Kick-off: overhead monorail fire-fighting robot, with a first section of its track

A fire-protection contractor fits out car parks and road tunnels where crews cannot reach a burning car quickly. It wants a robot that runs under the ceiling, finds the fire and sprays it while people get out. Its first site opens next spring, and it will then take 60 robots a year.

What the robot must do:
- Put water on a fire 100 m along the track within 90 s of the alarm.
- Deliver at least 4 L/s, aimed all round and from level to straight down.
- Shut its water off within 10 s if its power fails or someone stops it.
- Keep working for 30 min after the site's supply is cut.

What the site gives us:
- Water at 6 bar from risers that end in a DN40 grooved pipe.
- 48 V DC, fused at 25 A.
- Roof beams with clamps for four M10 bolts, 100 x 130 mm apart.
- Track bends of 6 m radius or more.
- Damp air above freezing, with smoke and the robot's own spray.

Limits:
- While travelling, it may be at most 450 mm wide, to pass between cable trays, and may reach at most 900 mm below the beams.
- The robot may weigh 90 kg dry.
- Two fitters must be able to take it off the track without draining any pipework.

The price aim is US$30,000 with the first track section. We are a small machine builder with lathes, mills and a sheet-metal shop. Tooling for this product may cost US$20,000 in all, and two fitters do the assembly.

# The design

**Getting water to a robot that moves**

1. *The rail is the water main.* A tank for one minute at 4 L/s weighs 240 kg, against 90 kg allowed. A 40 mm hose 100 m long holds 126 kg of water and has to be dragged. So the track is a 120 x 80 mm aluminium extrusion with a 50 mm bore, and the robot docks at outlets under it. One section then serves as track, beam and pipe, which also helps the price.

2. *The rail spans 2.57 m between hangers.* The robot is estimated at 78 kg, or 765 N. Counting only head and foot (I = 2.8 million mm⁴), it sags 765 x 2570³ / (48 x 70,000 x 2.8 million) = 1.4 mm.

3. *The dock lifts, seals and turns.* At 6 bar the 50 mm seal pushes the robot down with 0.6 x 1,963 = 1,178 N. Of this, 754 N acts on the fixed cylinder in which the socket's 40 mm pipe slides, and 424 N on the socket. A quarter turn hooks the socket on two pins, which then take 212 N each, so the lift need not hold it. The lift screw gives 2π x 1.2 N·m x 0.33 / 2 mm = 1.2 kN; the estimated need is 870 N. The socket's cone draws the robot into line from 5 mm away, with its travel brakes off.

4. *Two valves.* The outlet's poppet shuts when the robot leaves. A bought ball valve on board shuts from its own capacitor: 90° at 20°/s takes 4.5 s.

**Holding on to a wet rail**

5. *Wheels pinch the rail's webs.* Driven load wheels would have only the weight to grip with: 765 N x 0.29 wet friction = 222 N. Instead two 100 mm polyurethane wheels squeeze the webs. A 420 N spring pulls their swing plates at twice the wheel's lever, so each wheel presses with 840 N at rest. Pulling in the worse direction eases that to 687 N, which still grips with 2 x 687 x 0.29, or about 400 N.

6. *The motors stand upright.* A motor with reducer is 227 mm long. Lying across, outside the bogie's cheek at 72 mm, a pair would be 598 mm wide. Upright under the wheels, they fit in a body 386 mm wide over its light hoods. Each 400 W motor gives 1.27 N·m; through 8:1, less about a tenth lost in the gears, the pair drives with about 360 N, at 375 rpm x π x 0.1 m = 1.96 m/s.

7. *Two swivelling bogies carry the weight.* Four 60 mm wheels run on the lower flange and eight rollers guide on the webs. The jet's recoil is taken as 5 kg/s x 35 m/s = 175 N, as if all 6 bar reached the nozzle. At 0.45 m below the guide rollers it rolls the robot with 79 N·m, while the weight alone holds 765 x 0.051 = 39 N·m. So the wheels run 0.7 mm under the rail's head and bear up on it. The guide blocks reach over the flange, so a broken wheel cannot drop the robot.

8. *Full speed has to be permitted.* A safety switch must see a steel strip under the rail; otherwise the robot runs at 0.25 m/s. The strip ends about 1.04 m of travel before each end stop. Braking with 400 N takes 78 x 1.96² / 800 = 0.37 m, plus reaction time.

**Aiming without twisting hoses or cables**

9. *Water runs through both joints.* Hoses would limit the turn. A stainless standpipe turns in two 40 x 68 mm bearings 50 mm apart, and a stainless tee turns in two 40 x 52 mm bearings. The cables pass through a slip ring round the lower pan bearing. Recoil loads the lower pan bearing with 175 x 138.5 / 50 = 485 N.

10. *The jet line crosses the tilt axis and lies in one plane with the pan axis*, so recoil does not turn the gears. Tilt lifts about 4 kg at about 0.15 m, or 6 N·m, against 15 N·m rated. Pan and tilt each have a 40:1 worm drive of the same design. At its lead angle of 4.8° it holds without a brake only while friction in the greased teeth stays above about 0.08; whether it does under the jet's shaking is to be tested, and if not, the motors need brakes.

11. *The nozzle is an annular gap* of 3.7 mm, or 318 mm². With an estimated 228 mm² effective at 22 m/s it passes 5 L/s. A strainer with 2 mm slots keeps the gap clear.

**Keeping it shallow and light**

12. *The body wraps round the rail.* The shell rises 52 mm past the rail's underside, and its ends have a trough for the outlets. With the arm level, the robot reaches 807 mm below the beams. Hung clear below the outlets on the same hangers, it would reach 907 mm.

13. *The frame is aluminium:* two 10 mm plates joined by folded 4 mm sides. The same plates in steel would add 13 kg and pass 90 kg.

14. *A 48 V, 20 Ah battery* is charged from a conductor bar, because the supply may be cut. Electronics sit on the outside of the frame sides, behind the panels. Cables have keyed plugs, and grommets where they pass the main plate.

**Making 60 a year**

- Rail: 6063 extruded through one die. Bolts in its head end in closed voids, clear of wheels and water.
- Side panels and end covers: PC-ABS V0 vacuum-formed over milled tools, 120 of each a year. Injection moulds this large would break the tooling budget. Forming asks for draft and round edges. Each shape serves both sides or both ends.
- Turret and arm covers, hoods, cleats and control box: PA12, printed without tools; the model does not call for a flame-retardant grade yet.
- Plates, frame sides, bogies and hangers: laser-cut, and folded where needed. Hangers are welded and galvanised.
- Most water parts: turned or milled, in stainless steel or hard-anodised 6061. O-ring ports have lead-in cones.
- Worms: 16MnCr5, turned, hardened, ground and polished.
- Bought: motors, reducers, worm wheels, bearings, ball valve, battery, slip ring, cameras, sensors and seals.

**Assembly and service**

1. Fit belly panel, pan housing, slip ring and pan bearings to the deck.
2. Build the turret, put its standpipe through the bearings, and add the pan drive.
3. Fit swivel head, valve, dock and pipe tie; pressure-test at 9 bar.
4. Add battery and frame sides.
5. Screw on the main plate with bogies and drives; plug in the harness.
6. Fit covers, strainer and nozzle.
7. Slide the robot on over the plugged rail end from a wheeled lift, draw up the pinch spring with the side panels off, refit them, bolt on the end stops, and only then take the lift away.

For service, take off the side panels to reach the spring's nuts, set the lift under the robot, let the spring off and remove the end stop at the end without the supply cable. The rail's end plate is 72 mm wide and the webs 76 mm, so the robot slides off over it with the main still full.

**Check against the brief**

- Water within 90 s at 100 m: about 55 s of travel, with speed strips all along the way, and 10 s of docking and valve; to be tested.
- 4 L/s: 4.7 to 5.2 L/s estimated with 6 bar at the outlet; to be tested. The loss along the main, which limits the distance from a riser, is still to be worked out.
- Aim: met; endless pan, tilt from 4° up to 92° down.
- Finding the fire: thermal cameras and flame detectors look out at both ends; to be tested.
- Water off within 10 s: met, 4.5 s.
- 30 min without supply: met by estimate; everything running at once, which never happens, would take 1.1 kW, or 0.7 kWh with losses, of 0.96 kWh.
- 450 mm wide: met, 386 mm with the arm along the rail. 900 mm deep: met, 807 mm with the arm level.
- 90 kg: met by estimate, 78 kg; to be weighed.
- 6 m bends: the running gear follows 5 m. Curved rail lengths are still to be proved, and outlets belong on straights.
- Site connections: met; DN40 inlet, 48 V bar and M10 pattern.
- Removal by two fitters without draining: missed. The main can stay full, but at 39 kg each the robot could fall on them, and with the spring let off it can roll out of the open end; before release it needs a wheeled lift that carries it on and off the rail, and holds it from before the spring is let off until it is drawn up again. The model still lacks this lift. To be worked out are its reach, for which the buyer has to give the beams' height above the floor; a cradle that bears on the belly clear of turret and arm, with the robot in balance; what locks the robot to it; and how finely it sets the height, as the load wheels have only 0.7 mm of room under the rail's head. Handling 78 kg overhead with it is then to be tested.
- Spray and smoke: to be tested.
- Price and tooling: not costed; both need quotes before release. The shared extrusion, formed covers, printed pieces and common worm drive serve them.
- 60 a year with two fitters: not shown; the hours per robot are to be worked out.

Weak spots:
- The dock's turn needs an estimated 8.2 N·m of 8.5 N·m rated, so it leans on the motor's short-term 14 N·m. If the measured torque comes near that, it needs a stronger motor.
- On dry bushes the lift needs about 1,020 N of 1,200 N, to be measured before release.
- The jet's throw is unmeasured, and it sets how close the outlets must be; they cannot be placed until it is known.
- How long the plastic shell and tyres last in hot smoke is unknown; the buyer has to give the smoke's temperature, for a test of samples.

design.py (build123d, millimetres) builds the pieces and their assembly, and ends with product, the parts list, where each made piece names the folder of its shop programs. Its other words: bodies: what moves as one, the first standing still; joins: how the copies of a body hold; joints: a tree, each at 0 in the pose drawn; stops: copies that meet at the end of a range; couples: gears, screws, belts and cables; followers: pushed along until they touch; springs: their two ends; cables: drawn only; order: each copy with the way it comes from, and how far; show: about six seconds of the product at work; stands: false if it is held, hung or bolted down; mounted: what a wall, door or bench holds; carries: the load of its use; yearly: how many are made in a year; spec: the ratings, loads, sizes and flows of such a product; drives: what moves each axis; tools: tool points with their payload. Part 1 of 5:

FILE: design.py
"""Overhead monorail fire fighting robot, with a length of its water-carrying rail."""
import functools
import math

from build123d import *


# Heights on the carriage count from the underside of the belly; the sensor end with the turret is -x.
BELLY = 218  # belly above the nozzle's lowest edge
PAN_X, PAN_POSE = -204, -70  # pan axis; the turret's heading from +x
TILT_X, TILT_Z, TILT_POSE = 67, -80, 13.5  # tilt axis in the turret; the arm's droop
TILT_RANGE = (-4, 92)  # droop from stop to stop; the arm passes under the belly at every heading

# ---- Shell
SKIN, SEAM, BOND = 3, 0.4, 0.1  # wall of the covers; gap between two of them; glue line
SHELL_TOP, BELLY_T = 406, 3
BARREL_Y, BARREL_Z, BARREL_R = 189, 195, 1400  # widest line of the side, and its radius
LOWER_LEAN, LOWER_EDGE = 0.34, [(0, 163.5), (90, 161), (220, 155.5), (430, 147)]  # band under the crease: x, y at z = 0
UPPER_LEAN, UPPER_EDGE = 0.31, [(0, 155.5), (90, 155), (220, 152), (430, 143)]  # band over the barrel: x, y at the top
TOP_X, SHOULDER_X, SHOULDER_Z, SHOULDER_FALL = 251, 288, 333, 0.2
# Corners of the end's facets, as x, y, z
BROW_LOW, BROW_SIDE, BROW_TOP = (419, 54, 228), (412, 142, 263), (405, 36, 309)
FACE_SIDE, FACE_FOOT = (394, 112, 125), (368, 62, 0)
CORNER_TIP, CORNER_TOP = (382, 188, 210), (394, 184, 288)
CORNER_KNEE, CREASE_END = (383, 132, 127), (337, 186, 104)
PANEL_EDGE = [(313, BELLY_T + SEAM), (337, 105), (381, 211), (397, 275), (382, SHOULDER_Z - (382 - SHOULDER_X) * SHOULDER_FALL), (SHOULDER_X, SHOULDER_Z), (TOP_X, SHELL_TOP)]
PANEL_T = 3
END_X, END_DRAFT, END_R = 296, 3, 5  # inner edge of the end covers, their draft under the side panels, radius of their edges
TROUGH_W, TROUGH_Z, TROUGH_DRAFT = 68, 303, 3  # way for the rail's outlets through the end covers
WINDOW_Z, WINDOW_W, WINDOW_H, WINDOW_DEEP = 267, 76, 38, 9
EYE, EYE_R, EYE_RIM = (96, 42), 15, 7  # opening in the brow, in which the camera mount frames the window
CAMERA_DEEP, CAMERA_RISE, CAMERA_DIP, CAMERA_EAR, CAMERA_L = 24, 7, 30, 46, 24  # the camera dips from the brow, and so looks 20 degrees down
SENSOR_Z, SENSOR_D = (164, 108, 75), 22  # ranger, lamp, flame detector
HORN_Z, HORN_D = 20, 10
LIGHT_Z, LIGHT_OUTLINE = 224, [(-30, 12), (30, 12), (16, -6), (0, -16), (-16, -6)]
HOOD_OUTLINE, HOOD_OUT = [(-29, 12.5), (29, 12.5), (24, 24), (-24, 24)], 4  # brow over the status light
STOP_X, STOP_Z, STOP_NOTCH = 58, 20, 30  # arch for the stop button
PORT_NOTCH, PORT_TOP = 10, 19  # slot for the service socket
STOP_FACE, STOP_CLAMP, STOP_DEEP, STOP_WAY = 161, 8, 40, 28  # seat of the button, the wall that it clamps, its depth, and the notch for it in the frame
PORT_Z, PORT_SIZE = 12, (8, 12, 16)  # service socket
INSERT_D, INSERT_L = 5, 8  # heat-set inserts M4
CLEAT_L = 340
LOW_CLEAT_Y, LOW_CLEAT_H, LOW_CLEAT_SCREWS = 143, 38, [(-130, 150), (130, 150)]
TOP_CLEAT_Y, TOP_CLEAT_H, TOP_CLEAT_SCREWS = 134, 18, [(-120, 141), (120, 141)]
TOP_T, TOP_Y, TOP_LEG_Y, TOP_LEG_Z = 2, 76, 126, 340  # top cover
TOP_LEG_X = TOP_X + (SHOULDER_X - TOP_X) * (SHELL_TOP - TOP_LEG_Z) / (SHELL_TOP - SHOULDER_Z)
TOP_SECTION = [(TOP_LEG_X, TOP_LEG_Z), (TOP_X, SHELL_TOP), (-TOP_X, SHELL_TOP), (-TOP_LEG_X, TOP_LEG_Z)]
END_FOOT_SCREWS = [(342, 52), (342, -52)]
END_TOP_SCREWS, END_TAB_T = [(283, 112), (283, -112)], 8

# ---- Turret and arm covers
COVER_T = 2.5
TURRET_TOP, TURRET_BOTTOM, TURRET_FRONT, TURRET_REAR, TURRET_Y = -5, -133, 126, -133, 94
TURRET_FLANK = [(4, TURRET_Y, TURRET_TOP), (TURRET_REAR, 58, TURRET_TOP), (13, TURRET_Y, -99)]
TURRET_SIDE = [(TURRET_FRONT, TURRET_TOP), (TURRET_FRONT, -97), (110, -123), (92, TURRET_BOTTOM), (-12, TURRET_BOTTOM), (-111, -87), (TURRET_REAR, -16), (TURRET_REAR, TURRET_TOP)]
TURRET_BEVEL = [(TURRET_Y, -102), (63, TURRET_BOTTOM)]
SLOT_W = 46
TURRET_SCREW_Z, TURRET_SCREW_X, TURRET_SCREW_Y = -10, 18, 30
ARM_ROOT, ARM_TIP = 47, 426
ARM_PLAN = [(0, 102), (90, 102), (188, 57), (305, 59), (417, 53), (ARM_TIP, 49)]  # x, half width
ARM_SIDE = [(75, 58.5), (ARM_TIP, 44), (ARM_TIP, -39), (ARM_ROOT, -57), (59, -33), (66, 0)]
ARM_BEVEL = [(58, 102, -27), (188, 57, -48), (417, 53, -14)]
ARM_NOTCH_X, ARM_NOTCH_Y = 58, 66  # clears the turret's underside when the arm hangs straight down
NOSE_T = 8
NOSE_SCREWS = [(y, z) for y in (-41, 41) for z in (-6, 12)]
AIM_AT = (-24, 34)  # aiming camera in the nose
AIM_LEAD_Z, AIM_LEAD_HOLE = 34.5, 16  # its lead's plug passes the arm's root

# Turned pieces are lists of corners round their half section: diameter, place along the axis, and a chamfer if there is one.
PITCH = {3: 0.5, 4: 0.7, 5: 0.8, 6: 1, 8: 1.25, 10: 1.5, 12: 1.75}
CLEAR = {3: 3.4, 4: 4.5, 5: 5.5, 6: 6.6, 8: 9, 10: 11}
PILOT = {2.9: 2.2, 4.2: 3.2}  # for thread-forming screws in PA12
G114, G114_PITCH, G14, G14_PITCH = 41.91, 2.309, 13.157, 1.337  # pipe threads G1 1/4 and G1/4, ISO 228
WATER_D = 30  # bore of the waterway
PORT_D, SPIGOT_D, SPIGOT_GROOVE, CORD_GROOVE = 38, 37.9, 33.9, 3.3  # plug-in joints with O-ring 33 x 2.5
LEAD_IN, LEAD_IN_ANGLE = 2, 30  # cone at the mouth of a port, over which its O-ring goes in
PIPE_D, PIPE_SLIDE, PIPE_BORE, SEAL_GROOVE, SEAL_W = 40, 39.96, 40.2, 45, 4  # moving pipes with O-ring 40 x 3
CLIP_GROOVE, CLIP_W, CLIP_T = 37.5, 1.85, 1.75  # circlip DIN 471 40
KEY_W, KEY_DEEP, KEY_RISE = 5, 3, 2.3  # keys DIN 6885 5 x 5

# ---- Rail: an 80 x 120 extrusion whose bore is the DN50 water main
RAIL_FROM, RAIL_TO, RAIL_END_L = -1230, 2170, 240  # one length of a longer track, and a short one spliced to it
TRACK_FROM = RAIL_FROM - RAIL_END_L
RAIL_Z, RAIL_H, RAIL_W, RAIL_FOOT, RAIL_HEAD = 354, 80, 120, 7.5, 12
RAIL_TOP, TRACK_Z = RAIL_Z + RAIL_H, RAIL_Z + RAIL_FOOT
WEB_Y, WEB_T, NECK_Y, MAIN_D, MAIN_Z = 38, 4, 22, 50, 392  # inside of the section
WEB_GROUP, WEB_HOLE, WEB_SCREW = 335, 4, 5  # groups of holes for the track's fittings; flush screws close the tapped ones
WEB_TAP, RIB_Z, RIB_T = 11.5, 13, 10  # their blind threads lie in ribs between web and main
WEB_GROUPS = [(k + 0.5) * WEB_GROUP for k in range(-4, 6)]
WEB_HOLES, WEB_SCREWS = [(x + dx, MAIN_Z) for x in WEB_GROUPS for dx in (-11, 11)], [(x + dx, MAIN_Z + dz) for x in WEB_GROUPS for dx in (-35, 35) for dz in (-RIB_Z, RIB_Z)]
# Every end of a length is alike: its bore is reamed for a plug or a nipple with O-ring 46 x 2.5, and its head is tapped for an end stop or a splice plate
END_BORE, END_DEEP, PORT_CHAMFER, PLUG_D, PLUG_GROOVE, PLUG_SEAL, PLUG_L = 51, 24.5, 1.5, 50.9, 46.9, 12, 24
END_PLATE_T, END_PLATE_W, END_SCREWS = 6, 72, [(y, z) for y in (-16, 16) for z in (362, 424)]  # narrower than the webs, so the robot slides off over a plugged end
BOLT_Y = 28  # every bolt in the rail's head ends in a closed void, out of the wheels' way
END_BOLTS = [(x, y) for x in (-60, -22) for y in (-BOLT_Y, BOLT_Y)]  # from an end that looks along +x
PLUG_NOSE = [(PLUG_D, PLUG_SEAL), (PLUG_GROOVE, PLUG_SEAL), (PLUG_GROOVE, PLUG_SEAL + CORD_GROOVE), (PLUG_D, PLUG_SEAL + CORD_GROOVE), (PLUG_D, PLUG_L, 1)]
PLUG = [(0, 0), (PLUG_D, 0, 0.5), *PLUG_NOSE, (0, PLUG_L)]
NIPPLE_HALF = [(PLUG_D + 2.4, 0.2), (PLUG_D, 1.4), *PLUG_NOSE, (42, PLUG_L, 0.5)]  # its collar lies in the two chamfers
RAIL_NIPPLE = [(d, -z, *cut) for d, z, *cut in NIPPLE_HALF[::-1]] + NIPPLE_HALF
SPLICE = (160, RAIL_W)  # the plate that takes the main's 1230 N of end thrust
END_STOP_T, END_STOP_R, END_STOP_W, END_STOP_X, BUFFER_Y, BUFFER_D, BUFFER_L = 8, 12, 140, 18, 54, 30, 40
END_STOP_SECTION = [(END_STOP_X + END_STOP_T, 370), (END_STOP_X + END_STOP_T, RAIL_TOP + END_STOP_T), (-SPLICE[0] / 2, RAIL_TOP + END_STOP_T)]
STRIP, STRIP_X, STRIP_Y, STRIP_GAP, STRIP_SCREWS = (1000, 10, 4), 80, 55, 3, [(240 * k, 0) for k in range(-2, 3)]  # a longer track has more of them, end to end
TAG_Y = -35
BAR_Y, BAR_W, BAR_H, POLE_Y, POLE_W, POLE_Z = -50.5, 19, 16, (-56, -45), 4, 346  # green conductor bar
BAR_SCREWS, END_BAR_SCREWS = [(RAIL_FROM + 70 + 400 * k, BAR_Y) for k in range(9)], [(TRACK_FROM + 70, BAR_Y)]
HANGER_X = (-640, 1930)
HANGER_T, HANGER_TOP, HANGER_FOOT, HANGER_HEAD = 8, 670, (150, 136), (140, 170)
HANGER_BOLTS, HANGER_ANCHORS = [(x, y) for x in (-60, 60) for y in (-BOLT_Y, BOLT_Y)], [(x, y) for x in (-50, 50) for y in (-65, 65)]  # the site's beam clamps go on the anchor bolts
STRUT, STRUT_T, STRUT_Y, STRUT_SLOT, STRUT_PITCH = 41, 3, 61, (28, 11), 50
STRUT_SECTION = [(-STRUT / 2, STRUT), (-STRUT / 2, 0), (STRUT / 2, 0), (STRUT / 2, STRUT)]
PAD, PAD_X = (50, RAIL_W, 16), 50  # two under each foot
STRUT_L = HANGER_TOP - RAIL_TOP - PAD[2] - 2 * HANGER_T
SHOE, STUD_L, STUD_DEEP = (49, STRUT_L / 2, 4), 60, 15  # the plate that doubles a post's lower half; the studs in the rail
SHOE_HOLES = [(0, SHOE[1] - k * STRUT_PITCH) for k in (0.5, 1.5)]
INLET_X, INLET_D, INLET_T, INLET_RISE, INLET_BEND = 1490, 36, 10, 20, 45
INLET_SCREWS = [(x, y) for x in (-34, 34) for y in (-BOLT_Y, BOLT_Y)]

# ---- Outlet under the rail
STUB_D, STUB_END, STUB_FLANGE, STUB_SEAT, SEAT_D, SEAT_RISE = 50, 306, 348, 374, 32.4, 1
SPIDER_D, SPIDER_T, SPIDER_HUB, SPIDER_RIM, SPIDER_SPOKE, STEM_D = 33, 8, 13, 29, 4, 8
STUB = [(SPIDER_D, STUB_END, 0.5), (STUB_D - 2.2, STUB_END), (STUB_D, STUB_END + 2.5), (STUB_D, STUB_FLANGE), (78, STUB_FLANGE, 0.5), (78, RAIL_Z, 0.5), (SPIGOT_D, RAIL_Z), (SPIGOT_D, 358), (SPIGOT_GROOVE, 358),
        (SPIGOT_GROOVE, 358 + CORD_GROOVE), (SPIGOT_D, 358 + CORD_GROOVE), (SPIGOT_D, STUB_SEAT - SEAT_RISE, 0.3), (SEAT_D, STUB_SEAT - SEAT_RISE), (SEAT_D, STUB_SEAT, 0.3), (WATER_D, STUB_SEAT, 0.3),
        (WATER_D, RAIL_Z), (SPIDER_D, RAIL_Z)]
STUB_SCREWS = [(x, y) for x in (-16, 16) for y in (-28, 28)]
LOCK_Z, LOCK_PIN, LOCK_ROOT = 335, 6, 20.5  # bayonet pins: 212 N each at 6 bar
# The poppet shuts with a flat washer that is clamped in its middle and shrouded at its rim, so the stream cannot lift it. The water presses the seat into it until the cap lands on the stub.
POPPET_LIFT, STEM_END, STEM_CLIP, POPPET_SPRING_Z = 11, 325, 327.5, 330
SEAT_WASHER, SEAT_SQUEEZE, WASHER_GRIP, WASHER_HUB, CAP_D, CAP_T, STEM_THREAD = (12, 35, 3), 0.5, 2.6, 12.4, 37, 4, 6  # bore, outside, thickness; the cap passes the rail's port
WASHER_TOP = STUB_SEAT + POPPET_LIFT - SEAT_SQUEEZE + SEAT_WASHER[2]
CAP_LOW, CAP_TOP, STEM_COLLAR = STUB_SEAT + POPPET_LIFT - SEAT_RISE, WASHER_TOP + CAP_T, WASHER_TOP - WASHER_GRIP
POPPET = [(0, STEM_END), (7.9, STEM_END, 0.5), (7.9, STEM_CLIP - 0.1), (7, STEM_CLIP - 0.1), (7, STEM_CLIP + 0.9), (7.9, STEM_CLIP + 0.9), (7.9, STEM_COLLAR - 6), (22, STEM_COLLAR - 2), (22, STEM_COLLAR, 0.3),
          (WASHER_HUB, STEM_COLLAR), (WASHER_HUB, WASHER_TOP, 0.3), (STEM_THREAD, WASHER_TOP), (STEM_THREAD, CAP_TOP - 2.5), (4.6, CAP_TOP - 2.5), (4.6, CAP_TOP - 0.5), (STEM_THREAD, CAP_TOP - 0.5),
          (STEM_THREAD, CAP_TOP + 7, 0.6), (0, CAP_TOP + 7)]
POPPET_CAP = [(6.1, WASHER_TOP), (SEAT_WASHER[1], WASHER_TOP), (SEAT_WASHER[1], CAP_LOW), (CAP_D, CAP_LOW), (CAP_D, CAP_TOP, 1.5), (6.1, CAP_TOP)]
POPPET_SPRING = dict(wire=1.2, outer=12, active_coils=8, free_length=37, fitted_length=RAIL_Z - SPIDER_T - POPPET_SPRING_Z + POPPET_LIFT, ends="closed")

# ---- Frame
PLATE_Z, PLATE_T, PLATE_SIZE = 278, 10, (590, 280)
PLATE_TOP = PLATE_Z + PLATE_T
DECK_T, DECK_SIZE = 10, (650, 270)
DECK_TOP = BELLY_T + DECK_T
SIDE_Y, SIDE_T, SIDE_R, SIDE_L, SIDE_TAB_Y, SIDE_SCREW_Y = 135, 4, 5, 580, 101, 111
SIDE_LOW_TABS, SIDE_TOP_TABS = [(-290, -250), (-146, -80), (80, 146), (250, 290)], [(-235, -130), (130, 235)]
SIDE_LOW_SCREWS = [(x, y) for y in (SIDE_SCREW_Y, -SIDE_SCREW_Y) for x in (-270, -113, 113, 270)]
SIDE_TOP_SCREWS = [(x, y) for y in (SIDE_SCREW_Y, -SIDE_SCREW_Y) for x in (-215, -150, 150, 215)]
CLINCH_HOLE = 8.75
TIE_HOLES, TIE_HOLE = [(x, 33) for x in (-225, -20, 170, 225)] + [(x, 258) for x in (-260, -10, 110, 260)], 5  # for push-in cable ties
BELLY_SCREWS = [(x, y) for x in (-302, -20, 302) for y in (-90, 90)] + [(-165, -122), (-165, 122), (130, -122), (130, 122)]
SIDE_SECTION = [(SIDE_TAB_Y, DECK_TOP), (SIDE_Y, DECK_TOP), (SIDE_Y, PLATE_Z), (SIDE_TAB_Y, PLATE_Z)]
POST_AT, POST_AF = [(x, y) for y in (120, -120) for x in (-182, 182)], 13
POST = [(0, PLATE_TOP - 9), (6, PLATE_TOP - 9, 0.6), (6, PLATE_TOP - 2), (4.6, PLATE_TOP - 2), (4.6, PLATE_TOP), (16, PLATE_TOP, 1.5), (16, SHELL_TOP - TOP_T, 1.5), (0, SHELL_TOP - TOP_T)]
BATTERY_X, BATTERY = 213, (190, 196, 188)
STRAP_X, STRAP_W, STRAP_T, STRAP_FOOT = 195, 90, 2, 128
STRAP_Y, STRAP_TOP, STRAP_HOLES = BATTERY[1] / 2 + STRAP_T + 0.5, DECK_TOP + BATTERY[2] + STRAP_T, [(-28, 117), (28, 117)]
STRAP_SECTION = [(STRAP_FOOT, DECK_TOP + STRAP_T), (STRAP_Y, DECK_TOP + STRAP_T), (STRAP_Y, STRAP_TOP), (STRAP_Y - 28, STRAP_TOP)]
STRAP_SCREWS = [(STRAP_X + x, side * y) for x, y in STRAP_HOLES for side in (-1, 1)]
BATTERY_STOP_D, BATTERY_STOP_H = 16, 10  # with the rear two out, the pack slides out from under its straps
BATTERY_STOP = [(CLEAR[6], 0, 0.3), (BATTERY_STOP_D, 0, 0.5), (BATTERY_STOP_D, BATTERY_STOP_H, 0.5), (CLEAR[6], BATTERY_STOP_H, 0.3)]
BATTERY_STOPS = [(BATTERY_X + end * (BATTERY[0] + BATTERY_STOP_D) / 2, y) for end in (-1, 1) for y in (-60, 60)]
DECK_WINDOWS = [(205, -46, 150, 58), (205, 46, 150, 58), (-75, 0, 30, 110)]  # x, y, length, width
DRAIN_D = 8  # in the belly, under each of these

# ---- Bogies: pivot at the origin, guide rollers inboard
BOGIE_X, BOGIE_Z, BOGIE_T, BOGIE_R, BOGIE_Y = 225, 291, 6, 8, 66
BOGIE_CHEEK = [(-25, BOGIE_Z), (128, BOGIE_Z), (128, 396), (34, 396), (20, 406), (-25, 406)]
BOGIE_SECTION = [(-BOGIE_Y - BOGIE_T, 410), (-BOGIE_Y - BOGIE_T, BOGIE_Z), (BOGIE_Y + BOGIE_T, BOGIE_Z), (BOGIE_Y + BOGIE_T, 410)]
BOGIE_WINDOW = (51, 350, 110, 28)
WHEEL_D, WHEEL_W, WHEEL_Y = 60, 16, 51
TYRE_SQUEEZE = 0.2
WHEEL_Z = TRACK_Z + WHEEL_D / 2 - TYRE_SQUEEZE
AXLE_AF, AXLE_SEAT, AXLE_CLIP = 22, WHEEL_Y + 5.5, WHEEL_Y - 5.5
AXLE = [(0, 42), (15, 42, 0.5), (15, AXLE_CLIP - 1.1), (14.3, AXLE_CLIP - 1.1), (14.3, AXLE_CLIP), (15, AXLE_CLIP), (15, AXLE_SEAT), (21, AXLE_SEAT), (21, 60), (26, 60, 2), (26, BOGIE_Y, 2), (12, BOGIE_Y),
        (12, 69), (9.6, 69), (9.6, 72), (12, 72, 1), (12, 85, 1), (0, 85)]
ROLLER_D, ROLLER_W, ROLLER_X = 26, 12, (50, 114)
ROLLER_Y = WEB_Y + ROLLER_D / 2 - TYRE_SQUEEZE  # the shims that set this behind the guide blocks are left out
GUIDE_X, GUIDE_L, GUIDE_Y, GUIDE_Z, GUIDE_H, GUIDE_SCREW = 82, 88, 43, 378, 16, 12
PIVOT_AF, PIVOT_BEARING = 36, (20, 47, 20.6)  # double-row bearing 3204
PIVOT_LOW, PIVOT_HEAD = PLATE_Z - PIVOT_BEARING[2], BOGIE_Z + BOGIE_T
PIVOT_END, PIVOT_NUT, PIVOT_PIN, PIVOT_PIN_L = 238, PIVOT_LOW - 10, 4, 30  # a cross pin under the nut keeps it on
PIVOT_PIN_Z = PIVOT_NUT - PIVOT_PIN / 2 - 0.4
PIVOT = [(0, PIVOT_END), (20, PIVOT_END, 1), (20, PIVOT_LOW, 0.8), (17.8, PIVOT_LOW), (17.8, PIVOT_LOW + 3), (20, PIVOT_LOW + 3, 0.3), (20, PIVOT_HEAD), (42, PIVOT_HEAD), (42, PIVOT_HEAD + 5, 3), (0, PIVOT_HEAD + 5)]
PIVOT_SPACER = [(20.1, PLATE_Z, 0.3), (28, PLATE_Z, 0.3), (28, BOGIE_Z, 0.3), (20.1, BOGIE_Z, 0.3)]
PIVOT_CUP = [(40, 252, 0.3), (72, 252, 0.5), (72, PLATE_Z, 0.5), (47, PLATE_Z, 0.5), (47, PIVOT_LOW), (40, PIVOT_LOW)]
PIVOT_SCREWS, PIVOT_HOLE = [(x, y) for x in (-21, 21) for y in (-21, 21)], 39
KEEPER_AT, KEEPER_HOLE, KEEPER_TOP = [(30, -36), (30, 36)], 20, PIVOT_HEAD + 6  # should a pivot fail, the carriage drops 1 mm and hangs on their heads
KEEPER = [(8.5, PLATE_TOP, 0.3), (14, PLATE_TOP, 0.3), (14, PIVOT_HEAD + 1), (28, PIVOT_HEAD + 1, 0.5), (28, KEEPER_TOP, 0.5), (8.5, KEEPER_TOP, 0.3)]

# ---- Travel drive: wheel axis at the origin
DRIVE_D, DRIVE_Z, DRIVE_W = 100, 374, 26
DRIVE_Y = WEB_Y + DRIVE_D / 2 - TYRE_SQUEEZE
# The spring's 420 N press each wheel on with 840 N, which gives 400 N of grip on a wet rail in the worse direction. The wheel stands high above its swing plate,
# so the plate has a tall boss with two bushes for the 90 N m that would cock it. The plates follow the rail 4.5 mm to either side, as in a bend of 5 m radius.
SWING_X, SWING_Z, SWING_T, SWING_OPEN, SWING_CLOSE = 65, PLATE_TOP + 6, 10, 4, 9  # it opens in degrees; the spring post may close in by mm
SWING_TOP = SWING_Z + SWING_T
SWING_BUSH, BOSS_TOP, BOSS_SPIGOT = (20, 23, 16.5, 30, 1.5), 358, 32  # bore, outside, length, flange, its thickness
SWING_BOSS = [(SWING_BUSH[1], SWING_Z, 0.5), (BOSS_SPIGOT, SWING_Z, 0.5), (BOSS_SPIGOT, SWING_TOP), (36, SWING_TOP), (36, BOSS_TOP, 0.5), (SWING_BUSH[1], BOSS_TOP, 0.5)]
PIN_COLLAR, PIN_TOP = SWING_Z - SWING_BUSH[4], BOSS_TOP + SWING_BUSH[4] + 0.3
SWING_PIN = [(0, PLATE_Z - 12), (20, PLATE_Z - 12, 1), (20, PLATE_Z, 0.8), (17.8, PLATE_Z), (17.8, PLATE_Z + 3), (20, PLATE_Z + 3, 0.3), (20, PLATE_TOP), (42, PLATE_TOP), (42, PIN_COLLAR, 3),
             (19.96, PIN_COLLAR), (19.96, PIN_TOP, 1), (0, PIN_TOP)]
SWING = [(-82, -12), (-34, -37), (34, -37), (91, -26), (91, 26), (34, 37), (-34, 37), (-82, 12)]
SERVO_W, SERVO_L, REDUCER_L, SERVO_PILOT, SERVO_PCD, SERVO_SHAFT = 60, 148, 79, 50, 70, 14  # 60 mm servo flange
SERVO_SCREWS = [(SERVO_PCD / 8 ** 0.5 * i, SERVO_PCD / 8 ** 0.5 * j) for i in (-1, 1) for j in (-1, 1)]
SEAT_Z, HUB_Z, HUB_TOP = 356, 368, 395  # bearing 6004, and the wheel's hub on it
# Gearbox and housing share one H7 register in the swing plate, bored after welding, and the housing's spigot is turned in one chucking with its bearing seat: they are in line to 0.04
DRIVE_HOUSING = [(36, SWING_TOP - 4, 0.5), (SERVO_PILOT - 0.01, SWING_TOP - 4, 0.5), (SERVO_PILOT - 0.01, SWING_TOP), (82, SWING_TOP, 0.5), (82, SWING_TOP + 8, 0.5), (50, SWING_TOP + 8), (50, 372.5, 0.5), (42, 372.5, 0.5),
                 (42, HUB_Z + 1.85), (44.5, HUB_Z + 1.85), (44.5, HUB_Z), (42, HUB_Z), (42, SEAT_Z), (36, SEAT_Z)]
SHAFT_LOW, SHAFT_BORE = SWING_Z + 5, 32
DRIVE_SHAFT = [(0, SHAFT_LOW + SHAFT_BORE), (SERVO_SHAFT, SHAFT_LOW + SHAFT_BORE), (SERVO_SHAFT, SHAFT_LOW, 0.5), (28, SHAFT_LOW, 0.5), (28, SEAT_Z, 0.5), (20, SEAT_Z), (20, HUB_TOP - 0.5, 0.5), (0, HUB_TOP - 0.5)]
WHEEL_KEY_Z, WHEEL_KEY_L = 383, 20
# The spring is hooked on slack and drawn up by the nuts of two eye bolts. With these let out 15 mm the wheels are free, and the robot is pushed along or onto the rail by hand.
SPRING_Z, SPRING_POST_AF, SWING_POST_HOLE, EYE_Y, HOOK_SET, EYE_BOLT = 261, 17, 10.2, 63, 0.3, (6, 55, 14, 7)  # DIN 444: thread and eye, length, the eye's outside and width
SPRING_POST = [(0, SPRING_Z - 9), (20, SPRING_Z - 9, 1.5), (20, SWING_Z), (10, SWING_Z), (10, SWING_TOP - 4), (7.7, SWING_TOP - 4), (7.7, SWING_TOP - 1), (10, SWING_TOP - 1, 0.8), (10, SWING_TOP + 11, 0.8), (0, SWING_TOP + 11)]
PINCH_SPRING = dict(wire=4, outer=28, active_coils=13, free_length=96.5, fitted_length=2 * (EYE_Y - HOOK_SET), ends="hooks")
RIDER_X, RIDER_SCREW, RIDER_FOOT = 270, 24, 4  # collector, speed switch, tag reader and measuring wheel on the main plate
READER_Y, ODOMETER_Y, ODOMETER_D, ODOMETER_W = -42, 44, 50, 6
RIDER_SCREWS = [(x, y + dy) for x, y in [(-RIDER_X, BAR_Y), (-RIDER_X, STRIP_Y), (RIDER_X, ODOMETER_Y), (RIDER_X, READER_Y)] for dy in (-RIDER_SCREW, RIDER_SCREW)]
LEAD_X, LEAD_Y, GROMMET_HOLE = 254, 103, 25  # their plugs pass these holes, and slit grommets go round the leads afterwards
RIDER_HOLES = [(x, y) for x in (-LEAD_X, LEAD_X) for y in (-LEAD_Y, LEAD_Y)]

# ---- Dock, on the axis x = y = 0
# The main's 6 bar hold the poppet shut with 460 N. Once it is open they push the robot down with 1180 N, 424 on the socket and 754 on the cylinder, and frame and tyres give up to 1.2 mm.
# With seals and guides the lift needs 870 N (1020 N on dry bushes), the twist 8.2 N m.
# The robot docks with its brakes off, so the socket's cone draws it into place from 5 mm, and its pilot centres it to 0.25, of the 0.6 that the seal's lip can follow.
# The lip is on the stub 2.5 mm before the poppet opens. A guide ring then takes the side load, so that no steel rubs on steel while the socket turns.
# At the lift's stop the slots have 4 mm of room over the pins and 2 under them. Once the socket is turned, the lift backs off until the pins take the socket's thrust.
# It undocks with the ball valve open: the poppet shuts, and the dock drains through the nozzle.
DOCK_LIFT, DOCK_TURN, DOCK_TOP, DOCK_FLOOR, PIPE_Z = 60, 90, 196, 104, 150
LIFT_Z, LIFT_T = 261, 12
LIFT_TOP = LIFT_Z + LIFT_T
SOCKET_END, SOCKET_HEAD, SOCKET_TOP, SOCKET_D, PUSHER_Z, PUSHER_COLLAR = 168, 292, 347, 70, 296, 307
SOCKET_BORE, SOCKET_CONE, SOCKET_SEAL, LIP_SEAL, LIP_GROOVE = 50.5, 11, 320.2, (50, 60, 7), 7.3  # the cone leans 20 degrees
GUIDE_RING, GUIDE_RING_Z, GUIDE_GROOVE = (50.05, 53.1, 3.9), 314, 4  # bore, outside, width
SOCKET_MOUTH = SOCKET_BORE + 2 * SOCKET_CONE * math.tan(math.radians(20))
SOCKET = [(WATER_D, SOCKET_END, 0.5), (PIPE_SLIDE, SOCKET_END, 1.5), (PIPE_SLIDE, LIFT_Z - CLIP_W - 0.1), (CLIP_GROOVE, LIFT_Z - CLIP_W - 0.1), (CLIP_GROOVE, LIFT_Z - 0.1), (PIPE_SLIDE, LIFT_Z - 0.1),
          (PIPE_SLIDE, SOCKET_HEAD), (SOCKET_D, SOCKET_HEAD, 0.5), (SOCKET_D, SOCKET_TOP, 0.5), (SOCKET_MOUTH, SOCKET_TOP), (SOCKET_BORE, SOCKET_TOP - SOCKET_CONE), (SOCKET_BORE, SOCKET_SEAL + LIP_GROOVE),
          (LIP_SEAL[1], SOCKET_SEAL + LIP_GROOVE), (LIP_SEAL[1], SOCKET_SEAL), (SOCKET_BORE, SOCKET_SEAL), (SOCKET_BORE, GUIDE_RING_Z + GUIDE_GROOVE), (GUIDE_RING[1], GUIDE_RING_Z + GUIDE_GROOVE),
          (GUIDE_RING[1], GUIDE_RING_Z), (SOCKET_BORE, GUIDE_RING_Z), (SOCKET_BORE, STUB_END - 1), (SPIDER_D, STUB_END - 1, 0.5), (SPIDER_D, PUSHER_Z), (WATER_D, PUSHER_Z)]
PUSHER = [(0, PUSHER_Z), (STEM_D - 0.04, PUSHER_Z, 0.4), (STEM_D - 0.04, PUSHER_Z + SPIDER_T), (12, PUSHER_Z + SPIDER_T), (12, PUSHER_COLLAR, 0.3), (STEM_D - 0.04, PUSHER_COLLAR),
          (STEM_D - 0.04, STEM_END, 0.5), (0, STEM_END)]
LOCK_SLOT, LOCK_CUTTER, LOCK_PATH, LOCK_ENTRY, LOCK_FLARE = 12, 32, 40, 10, 3  # bayonet slots: width, the cutter's diameter, its circle, the way in and its flare
LOCK_RESERVE = 4  # over the pins
LOCK_FLOOR = LOCK_Z + LOCK_PIN / 2 + LOCK_RESERVE - LOCK_SLOT
HOME_PIN, HOME_R, HOME_SLOT = (8, 26), 34, 8.2  # in the lift plate: its slot in the gear stops the twist at both ends. Locked and open count only when the motor stalls there after its full count
DOCK_SEAL, PORT_FACE, DOCK_PILOT = DOCK_TOP - 9, 30, 62
DOCK_CYLINDER = [(0, DOCK_FLOOR - 8), (56, DOCK_FLOOR - 8), (56, DECK_TOP - 4, 0.5), (DOCK_PILOT, DECK_TOP - 4, 0.5), (DOCK_PILOT, DECK_TOP), (96, DECK_TOP, 0.5), (96, DECK_TOP + 10, 0.5), (72, DECK_TOP + 10), (72, DOCK_TOP, 1), (PIPE_BORE, DOCK_TOP, 1),
                 (PIPE_BORE, DOCK_SEAL + SEAL_W), (SEAL_GROOVE, DOCK_SEAL + SEAL_W), (SEAL_GROOVE, DOCK_SEAL), (PIPE_BORE, DOCK_SEAL), (PIPE_BORE, DOCK_FLOOR), (0, DOCK_FLOOR)]
DOCK_SCREWS = [(x, y) for x in (-30, 30) for y in (-30, 30)]
MODULE, BACKLASH, GEAR_TEETH, PINION_TEETH = 1.5, 0.12, 60, 20
GEAR_Z, TWIST_ANGLE, TWIST_FACE = 281, -36, 268
TWIST_AT = tuple(MODULE * (GEAR_TEETH + PINION_TEETH) / 2 * f(math.radians(TWIST_ANGLE)) for f in (math.cos, math.sin))
HUB_LOW, PINION_SCREW_Z = LIFT_TOP + 2, 278
SOCKET_GEAR = [(PIPE_D, HUB_LOW, 0.5), (52, HUB_LOW, 0.5), (52, GEAR_Z), (MODULE * (GEAR_TEETH + 2), GEAR_Z), (MODULE * (GEAR_TEETH + 2), SOCKET_HEAD), (PIPE_D, SOCKET_HEAD, 0.5)]
PINION = [(8, HUB_LOW - 1, 0.3), (18, HUB_LOW - 1, 0.3), (18, GEAR_Z + 1), (MODULE * (PINION_TEETH + 2), GEAR_Z + 1), (MODULE * (PINION_TEETH + 2), SOCKET_HEAD - 1), (8, SOCKET_HEAD - 1, 0.3)]
SOCKET_KEY_Z, SOCKET_KEY_L = 283, 12
LIFT_PLATE = [(-32, -32), (0, -36), (62, -63), (102, -12), (102, 12), (70, 70), (38, 66), (30, 42), (0, 36), (-32, 32)]
LIFT_BUSH, ROD_BUSH = (40, 44, 14, 53, 2), (16, 18, 17, 24, 1)  # bore, outside, length, flange, its thickness
STEPPER_AT, STEPPER_W, STEPPER_H, LEAD = (82, 0), 57, 82, 2  # NEMA 23
STEPPER_SCREWS = [(STEPPER_AT[0] + x, STEPPER_AT[1] + y) for x in (-23.57, 23.57) for y in (-23.57, 23.57)]
NUT_SCREWS = [(STEPPER_AT[0], STEPPER_AT[1] + y) for y in (-12, 12)]
ROD_AT, ROD_AF, ROD_TOP = (54, 46), 22, PLATE_Z - 2
SLEEVE_LOW, SLEEVE_HEX, SLEEVE_TOP, SLEEVE_AF, SLEEVE_THREAD = 146, LIFT_Z - 22, ROD_TOP - ROD_BUSH[4], 32, 26  # its bushes stand 112 apart, against the screw's 82 from the socket; M26 x 1.5
ROD_STOP = SLEEVE_LOW - ROD_BUSH[4] - DOCK_LIFT
SLEEVE = [(ROD_BUSH[1], SLEEVE_LOW, 0.5), (26, SLEEVE_LOW, 0.5), (26, SLEEVE_HEX), (37, SLEEVE_HEX, 2.5), (37, LIFT_Z), (23.7, LIFT_Z), (23.7, LIFT_Z + 3), (SLEEVE_THREAD, LIFT_Z + 3, 0.8),
          (SLEEVE_THREAD, SLEEVE_TOP, 0.8), (ROD_BUSH[1], SLEEVE_TOP, 0.5)]
ROD = [(0, BELLY_T + 0.5), (6, BELLY_T + 0.5, 0.6), (6, DECK_TOP - 2), (4.6, DECK_TOP - 2), (4.6, DECK_TOP), (26, DECK_TOP, 2), (26, ROD_STOP, 2), (15.96, ROD_STOP), (15.96, ROD_TOP, 0.5), (0, ROD_TOP)]
VALVE_L, VALVE_X, BLOCK_R, NIPPLE_AF = 95, PAN_X / 2, 36, 46
TIE_T, TIE_R, TIE_FOOT = 4, 41, (39, 63)  # the tie round the dock cylinder: thickness, outer radius, and its legs' edges at the swivel head
NIPPLE_SEAL, NIPPLE_SEAT, NIPPLE_NECK, NECK_W = 23.5, -VALVE_X - VALVE_L / 2, 36, 5.6
HEAD_FACE, HEAD_RELIEF, HEAD_SET_X = 40, 43, 35  # the swivel head's set screw lies in a relief that the nipple's O-ring passes untouched, and stands in the nipple's neck
NIPPLE = [(WATER_D, 20.6), (SPIGOT_D, 20.6, 0.5), (SPIGOT_D, NIPPLE_SEAL), (SPIGOT_GROOVE, NIPPLE_SEAL), (SPIGOT_GROOVE, NIPPLE_SEAL + CORD_GROOVE), (SPIGOT_D, NIPPLE_SEAL + CORD_GROOVE),
          (SPIGOT_D, HEAD_SET_X - NECK_W / 2), (NIPPLE_NECK, HEAD_SET_X - NECK_W / 2), (NIPPLE_NECK, HEAD_SET_X + NECK_W / 2), (SPIGOT_D, HEAD_SET_X + NECK_W / 2), (SPIGOT_D, HEAD_FACE + 0.5),
          (54, HEAD_FACE + 0.5, 4), (54, NIPPLE_SEAT, 4), (38.5, NIPPLE_SEAT), (38.5, NIPPLE_SEAT + 4), (G114, NIPPLE_SEAT + 4, 1.5), (G114, NIPPLE_SEAT + 17, 1.5), (WATER_D, NIPPLE_SEAT + 17, 0.5)]

# ---- Worm drive, the same on pan and tilt: the wheel's axis is z, and the case stands on z = 0
WORM_TEETH, WORM_D, WORM_H, WORM_THREAD, WORM_NECK, WORM_END, WORM_TAIL = 40, 18, 19, 10, 14, 35, 32  # the thread, and the ends toward and away from the motor
WORM_ANGLE = math.degrees(math.asin(MODULE / WORM_D))
WORM_LEAD = math.pi * MODULE / math.cos(math.radians(WORM_ANGLE))
WHEEL_PITCH = WORM_LEAD * WORM_TEETH / math.pi
WORM_Y = (WHEEL_PITCH + WORM_D) / 2
MOTOR_SHAFT, MOTOR_BORE, MOTOR_KEY, MOTOR_KEY_L, MOTOR_KEY_RISE = 8, 17, 3, 14, 1.4  # the gear motors' shafts have a key 3 x 3: 93 MPa on its flank when the twist stalls
WORM_BEARING, TAIL_BEARING = (15, 28, 7), (12, 28, 8)  # 6902 and 6001. The tail is thin enough to pass the wheel, so the worm screws into the shut case
WORM_SEAT, TAIL_SEAT, KEYWAY_END = WORM_END - WORM_BEARING[2], TAIL_BEARING[2] - WORM_TAIL, WORM_END - MOTOR_KEY_L - 1
WORM = [(0, -WORM_TAIL), (TAIL_BEARING[0], -WORM_TAIL, 0.6), (TAIL_BEARING[0], TAIL_SEAT), (WORM_NECK, TAIL_SEAT), (WORM_NECK, -WORM_THREAD), (WORM_D + 2 * MODULE, -WORM_THREAD), (WORM_D + 2 * MODULE, WORM_THREAD),
        (WORM_NECK, WORM_THREAD), (WORM_NECK, 16.5), (18.5, 16.5, 0.3), (18.5, WORM_SEAT, 0.3), (WORM_BEARING[0], WORM_SEAT), (WORM_BEARING[0], WORM_END, 0.4), (MOTOR_SHAFT, WORM_END, 0.3),
        (MOTOR_SHAFT, WORM_END - MOTOR_BORE), (0, WORM_END - MOTOR_BORE)]
LIP_T, WHEEL_FACE, WHEEL_RIM, HOB_OVER = 3, 14, 64, 3  # the flanks are crowned as by a hob that is larger than the worm
WHEEL_TOP = WORM_H + WHEEL_FACE / 2
WORM_WHEEL = [(PIPE_D, -LIP_T, 0.4), (47.5, -LIP_T, 0.4), (47.5, WHEEL_TOP - WHEEL_FACE), (WHEEL_RIM, WHEEL_TOP - WHEEL_FACE, 1), (WHEEL_RIM, WHEEL_TOP, 1), (PIPE_D, WHEEL_TOP, 0.4)]
WORM_KEY_Z, WORM_KEY_L = 14, 16
# The case is a cup over wheel and worm, half filled with waterproof grease. An O-ring, a shaft seal, sealed bearings and sealant under the motor plate shut it.
# Two dowels hold the centre distance to 0.05 and take the teeth's 1000 N. Their holes are reamed in one set-up with the joint's bearing seat, and the worm's bore is set from those in the case.
CASE_R, CASE_Y, CASE_H, CASE_STEP, CASE_ROOM, CASE_ROOF, CASE_HOLE = 39, 64, 38, 19.5, 66, 29, 42
CASE = [(-CASE_R, CASE_Y), (-CASE_R, -30), (-17, -CASE_R), (17, -CASE_R), (CASE_R, -30), (CASE_R, CASE_Y)]
CASE_SCREWS, READER_SCREWS = [(-34, -26), (34, -26), (-20, 58.5), (20, 58.5)], [(-8, 58.5), (8, 58.5)]
CASE_DOWELS, CASE_DOWEL, DOWEL_OUT = [(34, 26), (-10, 58.5)], (5, 16), 6
CASE_CORD, CASE_GROOVE, SHAFT_SEAL = (69, 2), (68.6, 74, 1.5), (40, 52, 7)
MOTOR_PLATE_T, MOTOR_PLATE_W, MOTOR_PLATE_SCREWS = 5, 38, [(x, y) for x in (-15.5, 15.5) for y in (-14.5, 14.5)]
MOTOR_D, MOTOR_L, MOTOR_BOSS, MOTOR_SCREWS = 36, 90, 22, [(14, 0), (0, 14), (-14, 0), (0, -14)]
RING_D, RING_HUB, RING_STEP, RING_TOP, RING_SCREW_Z, RING_FLAT = 56, 52, 44, 49, 41.5, 19.5  # the encoder ring stands over the case, with its set screw on a flat

# ---- Pan joint, on its own axis
PAN_BEARING, PAN_LOW, PAN_SPAN = (40, 68, 15), 1, 50  # two 6008
PAN_HIGH = PAN_LOW + PAN_SPAN + PAN_BEARING[2]
PAN_PLATE_T, PAN_FACE, PAN_FOOT = 10, PAN_HIGH + LIP_T, DECK_TOP + 8
PAN_PLATE_Z = PAN_FACE - PAN_PLATE_T
# The housing is a bell, and the slip ring hangs in it round the bearings' neck. The ring has bearings of its own and 2 mm of air under it; a pin in a slot of the turret deck takes its rotor along.
BELL_D, BELL_LOW, BELL_TOP, BELL_NECK, BELL_ROOM, BELL_PILOT = 170, -2, 34, 84, 161, 6  # the last 6 mm of its room are the ring's H7 pilot
SLIP_BORE, SLIP_D, SLIP_ROTOR, SLIP_LOW, SLIP_TOP, SLIP_LID, SLIP_RACE = 86, 160, 142, -4, 28, 8, (150, 2, 8)  # its bearing's diameter, underside and top
PAN_HOUSING = [(60, BELL_LOW, 0.5), (BELL_D, BELL_LOW, 1), (BELL_D, DECK_TOP), (204, DECK_TOP, 0.5), (204, PAN_FOOT, 0.5), (BELL_D, PAN_FOOT), (BELL_D, BELL_TOP, 1), (102, BELL_TOP), (102, PAN_PLATE_Z, 0.5),
               (68, PAN_PLATE_Z, 0.5), (68, PAN_LOW), (60, PAN_LOW)]
PAN_SPACER = [(61, PAN_LOW + PAN_BEARING[2], 0.3), (67.9, PAN_LOW + PAN_BEARING[2], 0.3), (67.9, PAN_LOW + PAN_SPAN, 0.3), (61, PAN_LOW + PAN_SPAN, 0.3)]
INNER_SPACER = [(40.2, PAN_LOW + PAN_BEARING[2], 0.3), (47, PAN_LOW + PAN_BEARING[2], 0.3), (47, PAN_LOW + PAN_SPAN, 0.3), (40.2, PAN_LOW + PAN_SPAN, 0.3)]
PAN_SLIP = 39.98  # g6: the standpipe slides through both bearings until its last 15 mm, which are pressed against a tube on the upper inner ring
PAN_SCREWS = [(95 * math.cos(math.radians(a)), 95 * math.sin(math.radians(a))) for a in range(30, 360, 60)]  # PCD 190
PAN_PLATE_SCREWS = [(46 * math.cos(math.radians(a)), 46 * math.sin(math.radians(a))) for a in range(0, 360, 72)]
PAN_PLATE = [(-68, -40), (-20, -62), (18, -62), (55, -20), (55, 20), (18, 62), (-20, 62), (-68, 43)]
PAN_HOLE = BELL_D + 0.4
SLIP_SOCKET, SLIP_HOLE, SLIP_REACH, SLIP_PIN, SLIP_PIN_AT, SLIP_SLOT = 15, 21, 16, (8, 9), (58, 0), (12, 8.6)
SLIP_IN = [(68 * math.cos(math.radians(a)), 68 * math.sin(math.radians(a))) for a in (35, 57)]  # sockets of the stator, for the tilt motor and for the signals
SLIP_OUT = [(-60, -14), (-60, 14)]  # those of the rotor
SLIP_SCREWS = [(75.5 * math.cos(math.radians(a)), 75.5 * math.sin(math.radians(a))) for a in range(90, 360, 120)]
YOKE_TOP, FLANGE_D, FLANGE_T, PIPE_TOP = -14, 76, 8, 133
FLANGE_TOP = YOKE_TOP + FLANGE_T
STANDPIPE = [(WATER_D, YOKE_TOP - 11, 0.5), (SPIGOT_D, YOKE_TOP - 11, 0.5), (SPIGOT_D, YOKE_TOP - 8), (SPIGOT_GROOVE, YOKE_TOP - 8), (SPIGOT_GROOVE, YOKE_TOP - 8 + CORD_GROOVE), (SPIGOT_D, YOKE_TOP - 8 + CORD_GROOVE),
             (SPIGOT_D, YOKE_TOP), (FLANGE_D, YOKE_TOP, 0.5), (FLANGE_D, FLANGE_TOP, 0.5), (46.5, FLANGE_TOP), (46.5, PAN_LOW, 0.3), (PIPE_D, PAN_LOW), (PIPE_D, PAN_LOW + PAN_BEARING[2]),
             (PAN_SLIP, PAN_LOW + PAN_BEARING[2] + 1), (PAN_SLIP, PAN_HIGH), (PIPE_SLIDE, PAN_HIGH + 1),
             (PIPE_SLIDE, PAN_FACE + WHEEL_TOP), (CLIP_GROOVE, PAN_FACE + WHEEL_TOP), (CLIP_GROOVE, PAN_FACE + WHEEL_TOP + CLIP_W), (PIPE_SLIDE, PAN_FACE + WHEEL_TOP + CLIP_W), (PIPE_SLIDE, PIPE_TOP, 1.5), (WATER_D, PIPE_TOP, 0.5)]
FLANGE_SCREWS = [(x, y) for x in (-29, 29) for y in (-9, 9)]
HEAD_Z, HEAD_TOP, HEAD_ROOF, HEAD_W, HEAD_EAR, HEAD_SEAL = 119, 180, 170, 58, 28, 123  # swivel head on the standpipe
HEAD_SCREWS = [(0, -51), (0, 51)]
HEAD_SLEEVE = [(8.5, PAN_FACE, 0.3), (16, PAN_FACE, 0.5), (16, HEAD_Z, 0.5), (8.5, HEAD_Z, 0.3)]

# ---- Yoke and tilt joint, in the turret
YOKE_Y, WET_Y, DRY_T, TILT_BEARING = 24, 72, 10, (40, 52, 7)  # two 6808
YOKE = [(-36, YOKE_TOP), (102, YOKE_TOP), (102, -115), (52, -115), (-36, -68)]
YOKE_CORE = [(-36, YOKE_TOP), (36, YOKE_TOP), (36, -56), (28, -68), (-36, -68)]
YOKE_NOSE, LIP_D = 35, 49
CHEEK = [(-36, YOKE_TOP), (108, YOKE_TOP), (108, -112), (90, -121), (38, -121), (-36, -68)]  # the dry cheek is the floor of the worm's case
CROSS_Z, CHANNEL_Y, CHANNEL_D, CHANNEL_SEAL, CHANNEL_LID, LID_T = -46, 45, 31, 18, 31.5, 5
CHANNEL_L = math.hypot(TILT_X, TILT_Z - CROSS_Z)
LID_SCREWS = [(-26, 0), (12, 26), (12, -26), (CHANNEL_L - 17, 26), (CHANNEL_L - 17, -26), (CHANNEL_L + 26, 0)]  # along and across the channel
TRUNNION_SEAL, TRUNNION_Y, WEEP_Y = 37, 44, 32.5
CHEEK_SCREWS, CHEEK_DOWELS = [(-26, -40), (-27, -58), (25, -42), (17, -60)], [(-14, -62), (26, -28)]
DRY_Y = -YOKE_Y - DRY_T
TEE_D, TEE_FLAT, TEE_THREAD, TEE_SEAT = 74, 26, 36, (36.2, 2.5)  # seat of the barrel's O-ring, clear of the thread
TEE_END = -DRY_Y + RING_TOP
TILT_PIN, TILT_PIN_R, TILT_PIN_DEEP, TILT_SLOT, TILT_SLOT_DEEP = (6, 14), 31.5, 9, 6.2, 5  # the stop pin behind the tee, and its slot in the dry cheek

TEE = [(0, -18), (WATER_D, -18), (WATER_D, TRUNNION_Y, 0.5), (PIPE_SLIDE, TRUNNION_Y, 1.5), (PIPE_SLIDE, 32), (PIPE_D, 31), (PIPE_D, YOKE_Y), (44, YOKE_Y), (44, YOKE_Y - 1), (TEE_D, YOKE_Y - 1, 0.5),
       (TEE_D, 1 - YOKE_Y, 0.5), (44, 1 - YOKE_Y), (44, -YOKE_Y), (PIPE_D, -YOKE_Y), (PIPE_D, -31), (PIPE_SLIDE, -32), (PIPE_SLIDE, DRY_Y - WHEEL_TOP), (CLIP_GROOVE, DRY_Y - WHEEL_TOP),
       (CLIP_GROOVE, DRY_Y - WHEEL_TOP - CLIP_W), (PIPE_SLIDE, DRY_Y - WHEEL_TOP - CLIP_W), (PIPE_SLIDE, -TEE_END, 1.5), (25, -TEE_END, 0.5), (25, -30), (0, -30)]
BARREL_END, NOZZLE_BACK, NOZZLE_TIP = 372, 352, 448
# The throat flares at 45 degrees toward the baffle's rim, and the gap between them passes about 5 L/s from the 6 bar main. The cup turns it into a cone of 20 degrees
NOZZLE_SEAT, THROAT_D, THROAT_FLARE, CUP_Z, CUP_D, BAFFLE_GAP, BAFFLE_D = BARREL_END + 1.6, 24, 3, 430, 38, 2.7, 25
# The strainer points upstream in the barrel, and the nozzle's gasket holds its rim. What passes its slots passes the gap, and what does not has 65 cm3 of room round it
STRAINER_D, STRAINER_TIP, STRAINER_L, STRAINER_T, STRAINER_RIM, STRAINER_SLOT = 29, 14, 200, 0.6, (32, 0.8), (2, 45)
BAFFLE_SEAT, BAFFLE_Z = NOZZLE_SEAT + SPIDER_T, CUP_Z + BAFFLE_GAP
BAFFLE = [(0, NOZZLE_SEAT - 9), (STEM_D, NOZZLE_SEAT - 9, 0.6), (STEM_D, NOZZLE_SEAT + 0.5, 0.6), (6.2, NOZZLE_SEAT + 0.5), (6.2, NOZZLE_SEAT + 2.5), (STEM_D - 0.04, NOZZLE_SEAT + 2.5), (STEM_D - 0.04, BAFFLE_SEAT),
          (12, BAFFLE_SEAT), (12, BAFFLE_Z - 5), (20, BAFFLE_Z), (BAFFLE_D, BAFFLE_Z), (BAFFLE_D, BAFFLE_Z + 4, 1), (0, BAFFLE_Z + 4)]
BARREL = [(WATER_D, 15), (TEE_THREAD, 15, 0.8), (TEE_THREAD, TEE_FLAT - 2.5), (33.8, TEE_FLAT - 2.5), (33.8, TEE_FLAT), (42, TEE_FLAT, 0.5), (42, BARREL_END - 27), (38.6, BARREL_END - 27), (38.6, BARREL_END - 22),
          (G114, BARREL_END - 22, 1.5), (G114, BARREL_END, 1.5), (STRAINER_RIM[0] + 0.2, BARREL_END), (STRAINER_RIM[0] + 0.2, BARREL_END - STRAINER_RIM[1]), (WATER_D, BARREL_END - STRAINER_RIM[1])]
NOZZLE = [(G114, NOZZLE_BACK, 1), (54, NOZZLE_BACK, 1), (54, ARM_TIP - 14), (68, ARM_TIP - 14, 0.5), (68, ARM_TIP, 0.5), (50, ARM_TIP), (50, NOZZLE_TIP, 1), (CUP_D + 6, NOZZLE_TIP), (CUP_D, CUP_Z), (THROAT_D, CUP_Z, THROAT_FLARE),
          (THROAT_D, CUP_Z - 10), (WATER_D, CUP_Z - 24), (WATER_D, BAFFLE_SEAT), (SPIDER_D, BAFFLE_SEAT), (SPIDER_D, NOZZLE_SEAT, 0.3), (42.6, NOZZLE_SEAT), (42.6, BARREL_END - 4), (G114, BARREL_END - 4)]
NOZZLE_TAPS = [(29.5 * math.cos(math.radians(a)), 29.5 * math.sin(math.radians(a))) for a in range(30, 390, 60)]  # one set of three lines up while the gasket is squeezed 10 to 30 %
NOZZLE_SCREWS = NOZZLE_TAPS[1::2]
JUNCTION_X = -100
TURRET_DECK_SCREWS = [(88, 48), (-25, 39), (96, -29)]

# ---- Electrics on the outsides of the frame: x, z, length, height and depth of each unit
POWER_UNITS = {"Servo driver": [(-72, 216), (72, 216)], "Converter 24 V": [(-222, 216)], "Converter 12 V": [(222, 216)], "Contactor": [(-130, 95)], "Main fuse": [(-235, 95)], "Safety relay": [(130, 95)]}
CONTROL_UNITS = {"Computer": [(85, 190)], "Router": [(222, 190)]}
UNIT_SIZE = {"Servo driver": (110, 76, 30), "Converter 24 V": (96, 70, 28), "Converter 12 V": (96, 70, 28), "Contactor": (54, 42, 34), "Main fuse": (64, 30, 24), "Safety relay": (96, 60, 24),
             "Computer": (110, 90, 32), "Router": (84, 70, 26), "Junction box": (50, 30, 22)}
UNIT_EAR, UNIT_FOOT = 7, 3
POWER_WINDOWS = [(0, 100, 120, 96), (243, 88, 56, 56), (-215, 143, 110, 30), (150, 152, 110, 20), (SWING_X, 267, 20, 28)]  # the last, on both sides, lets a spanner at the pinch spring's nut
CONTROL_WINDOWS = [(-120, 58, 170, 34), (-256, 108, 32, 32), (-145, 244, 120, 22), (150, 80, 220, 70), (-SWING_X, 267, 20, 28)]
BOX_AT, BOX, BOX_WALL, BOX_FLOOR = (-120, 153), (190, 124, 38), 7, 3  # 12 mm over the board's mated plugs, which are 17.5 high
BOX_EARS, BOX_LID_T, BOX_GROOVE = [(-103, 0), (103, 0)], 3, 1.7
BOX_LID_SCREWS = [(x, y) for x in (-90, 90) for y in (-57, 57)]
BOARD, BOARD_T, BOARD_R, BOARD_Z, BOARD_SCREWS = (164, 86), 1.6, 3, 7, [(x, y) for x in (-77, 77) for y in (-24, 24)]
PLUG_X, PLUG_Y, END_PLUG_X, END_SOCKET_Y = [22 * k for k in range(-3, 4)], 36, -76, 22  # two rows, and the turret's signals at the front end
POWER_PLUGS = [(3, -1), (4, -1), (0, 1), (1, 1)]  # place and row of 12 V, 24 V, pan motor and tilt motor
PANEL_SOCKET_Z, PANEL_THREAD, PANEL_PITCH, PANEL_SOCKET = 25, 16, 1.5, (10, 14)  # M12 sockets with a thread M16 x 1.5; their lengths inside and outside
PANEL_WALL, PANEL_NUT = 5.5, (19, 3)  # the wall that they clamp; their nuts, captive in it
SERVO_SOCKETS, LEAD_SCREW_L, READER_T = (-170, -210), 200, RING_TOP - CASE_H
VALVE_NECK, ACTUATOR, BATTERY_SOCKETS = 46, (60, 84, 68), [(42, -50), (42, 50)]
SHOE_W = 3  # of the collector
ODOMETER_Z, BAR_GRIP = RAIL_Z - ODOMETER_D / 2 + TYRE_SQUEEZE, 10


# ======== Helpers

def face_at(origin, way):
    """A plane whose normal is way: screws' heads and holes' mouths look that way."""
    return Plane(origin, x_dir=(0, 1, 0) if abs(way[0]) > 0.9 else (1, 0, 0) if way[0] == 0 else Vector(way).cross(Vector(0, 1, 0)), z_dir=way)


def facet(a, b, c, inside, wall=0):
    """The plane through three corners, looking away from the point inside, and set in by wall."""
    normal = (Vector(b) - Vector(a)).cross(Vector(c) - Vector(a)).normalized()
    if normal.dot(Vector(inside) - Vector(a)) > 0:
        normal = -normal
    return Plane(Vector(a) - normal * wall, z_dir=normal)


def both(points):
    """Points and their mirror images in y."""
    return [points, [(x, -y, z) for x, y, z in points]]


def outline(points, inset=0):
    with BuildSketch() as sketch:
        turning = sum(a[0] * b[1] - a[1] * b[0] for a, b in zip(points, points[1:] + points[:1]))
        Polygon(*(points if turning > 0 else points[::-1]), align=None)
        if inset:
            offset(amount=-inset, kind=Kind.INTERSECTION)
    return sketch.sketch


def holes(points, d, depth, way=(0, 0, 1)):
    """Plain holes from the points, against way."""
    with Locations(*[face_at(p, way) for p in points]):
        Cylinder(d / 2, depth, align=(Align.CENTER, Align.CENTER, Align.MAX), mode=Mode.SUBTRACT)


def on_z(points, z):
    return [(x, y, z) for x, y in points]


def on_y(points, y):
    return [(x, y, z) for x, z in points]


def on_x(points, x):
    return [(x, y, z) for y, z in points]


def shifted(points, dx, dy=0):
    return [(x + dx, y + dy) for x, y in points]


def tapped(points, d, depth, way=(0, 0, 1)):
    """Blind threads, with the tap drill two pitches deeper."""
    holes(points, d, depth, way)
    holes(points, d - PITCH[d], depth + 2 * PITCH[d], way)


def countersinks(points, d, way):
    """For the heads of ISO 10642 screws."""
    with Locations(*[face_at(p, way) for p in points]):
        Cone(d / 2, 1.12 * d + 0.05, 0.62 * d + 0.05, align=(Align.CENTER, Align.CENTER, Align.MAX), mode=Mode.SUBTRACT)


def countersunk(points, d, depth, way=(0, 0, 1)):
    holes(points, CLEAR[d], depth, way)
    countersinks(points, d, way)


def lead_in(point, d, way, depth=LEAD_IN):
    with Locations(face_at(point, way)):
        Cone(d / 2, d / 2 + depth * math.tan(math.radians(LEAD_IN_ANGLE)), depth, align=(Align.CENTER, Align.CENTER, Align.MAX), mode=Mode.SUBTRACT)
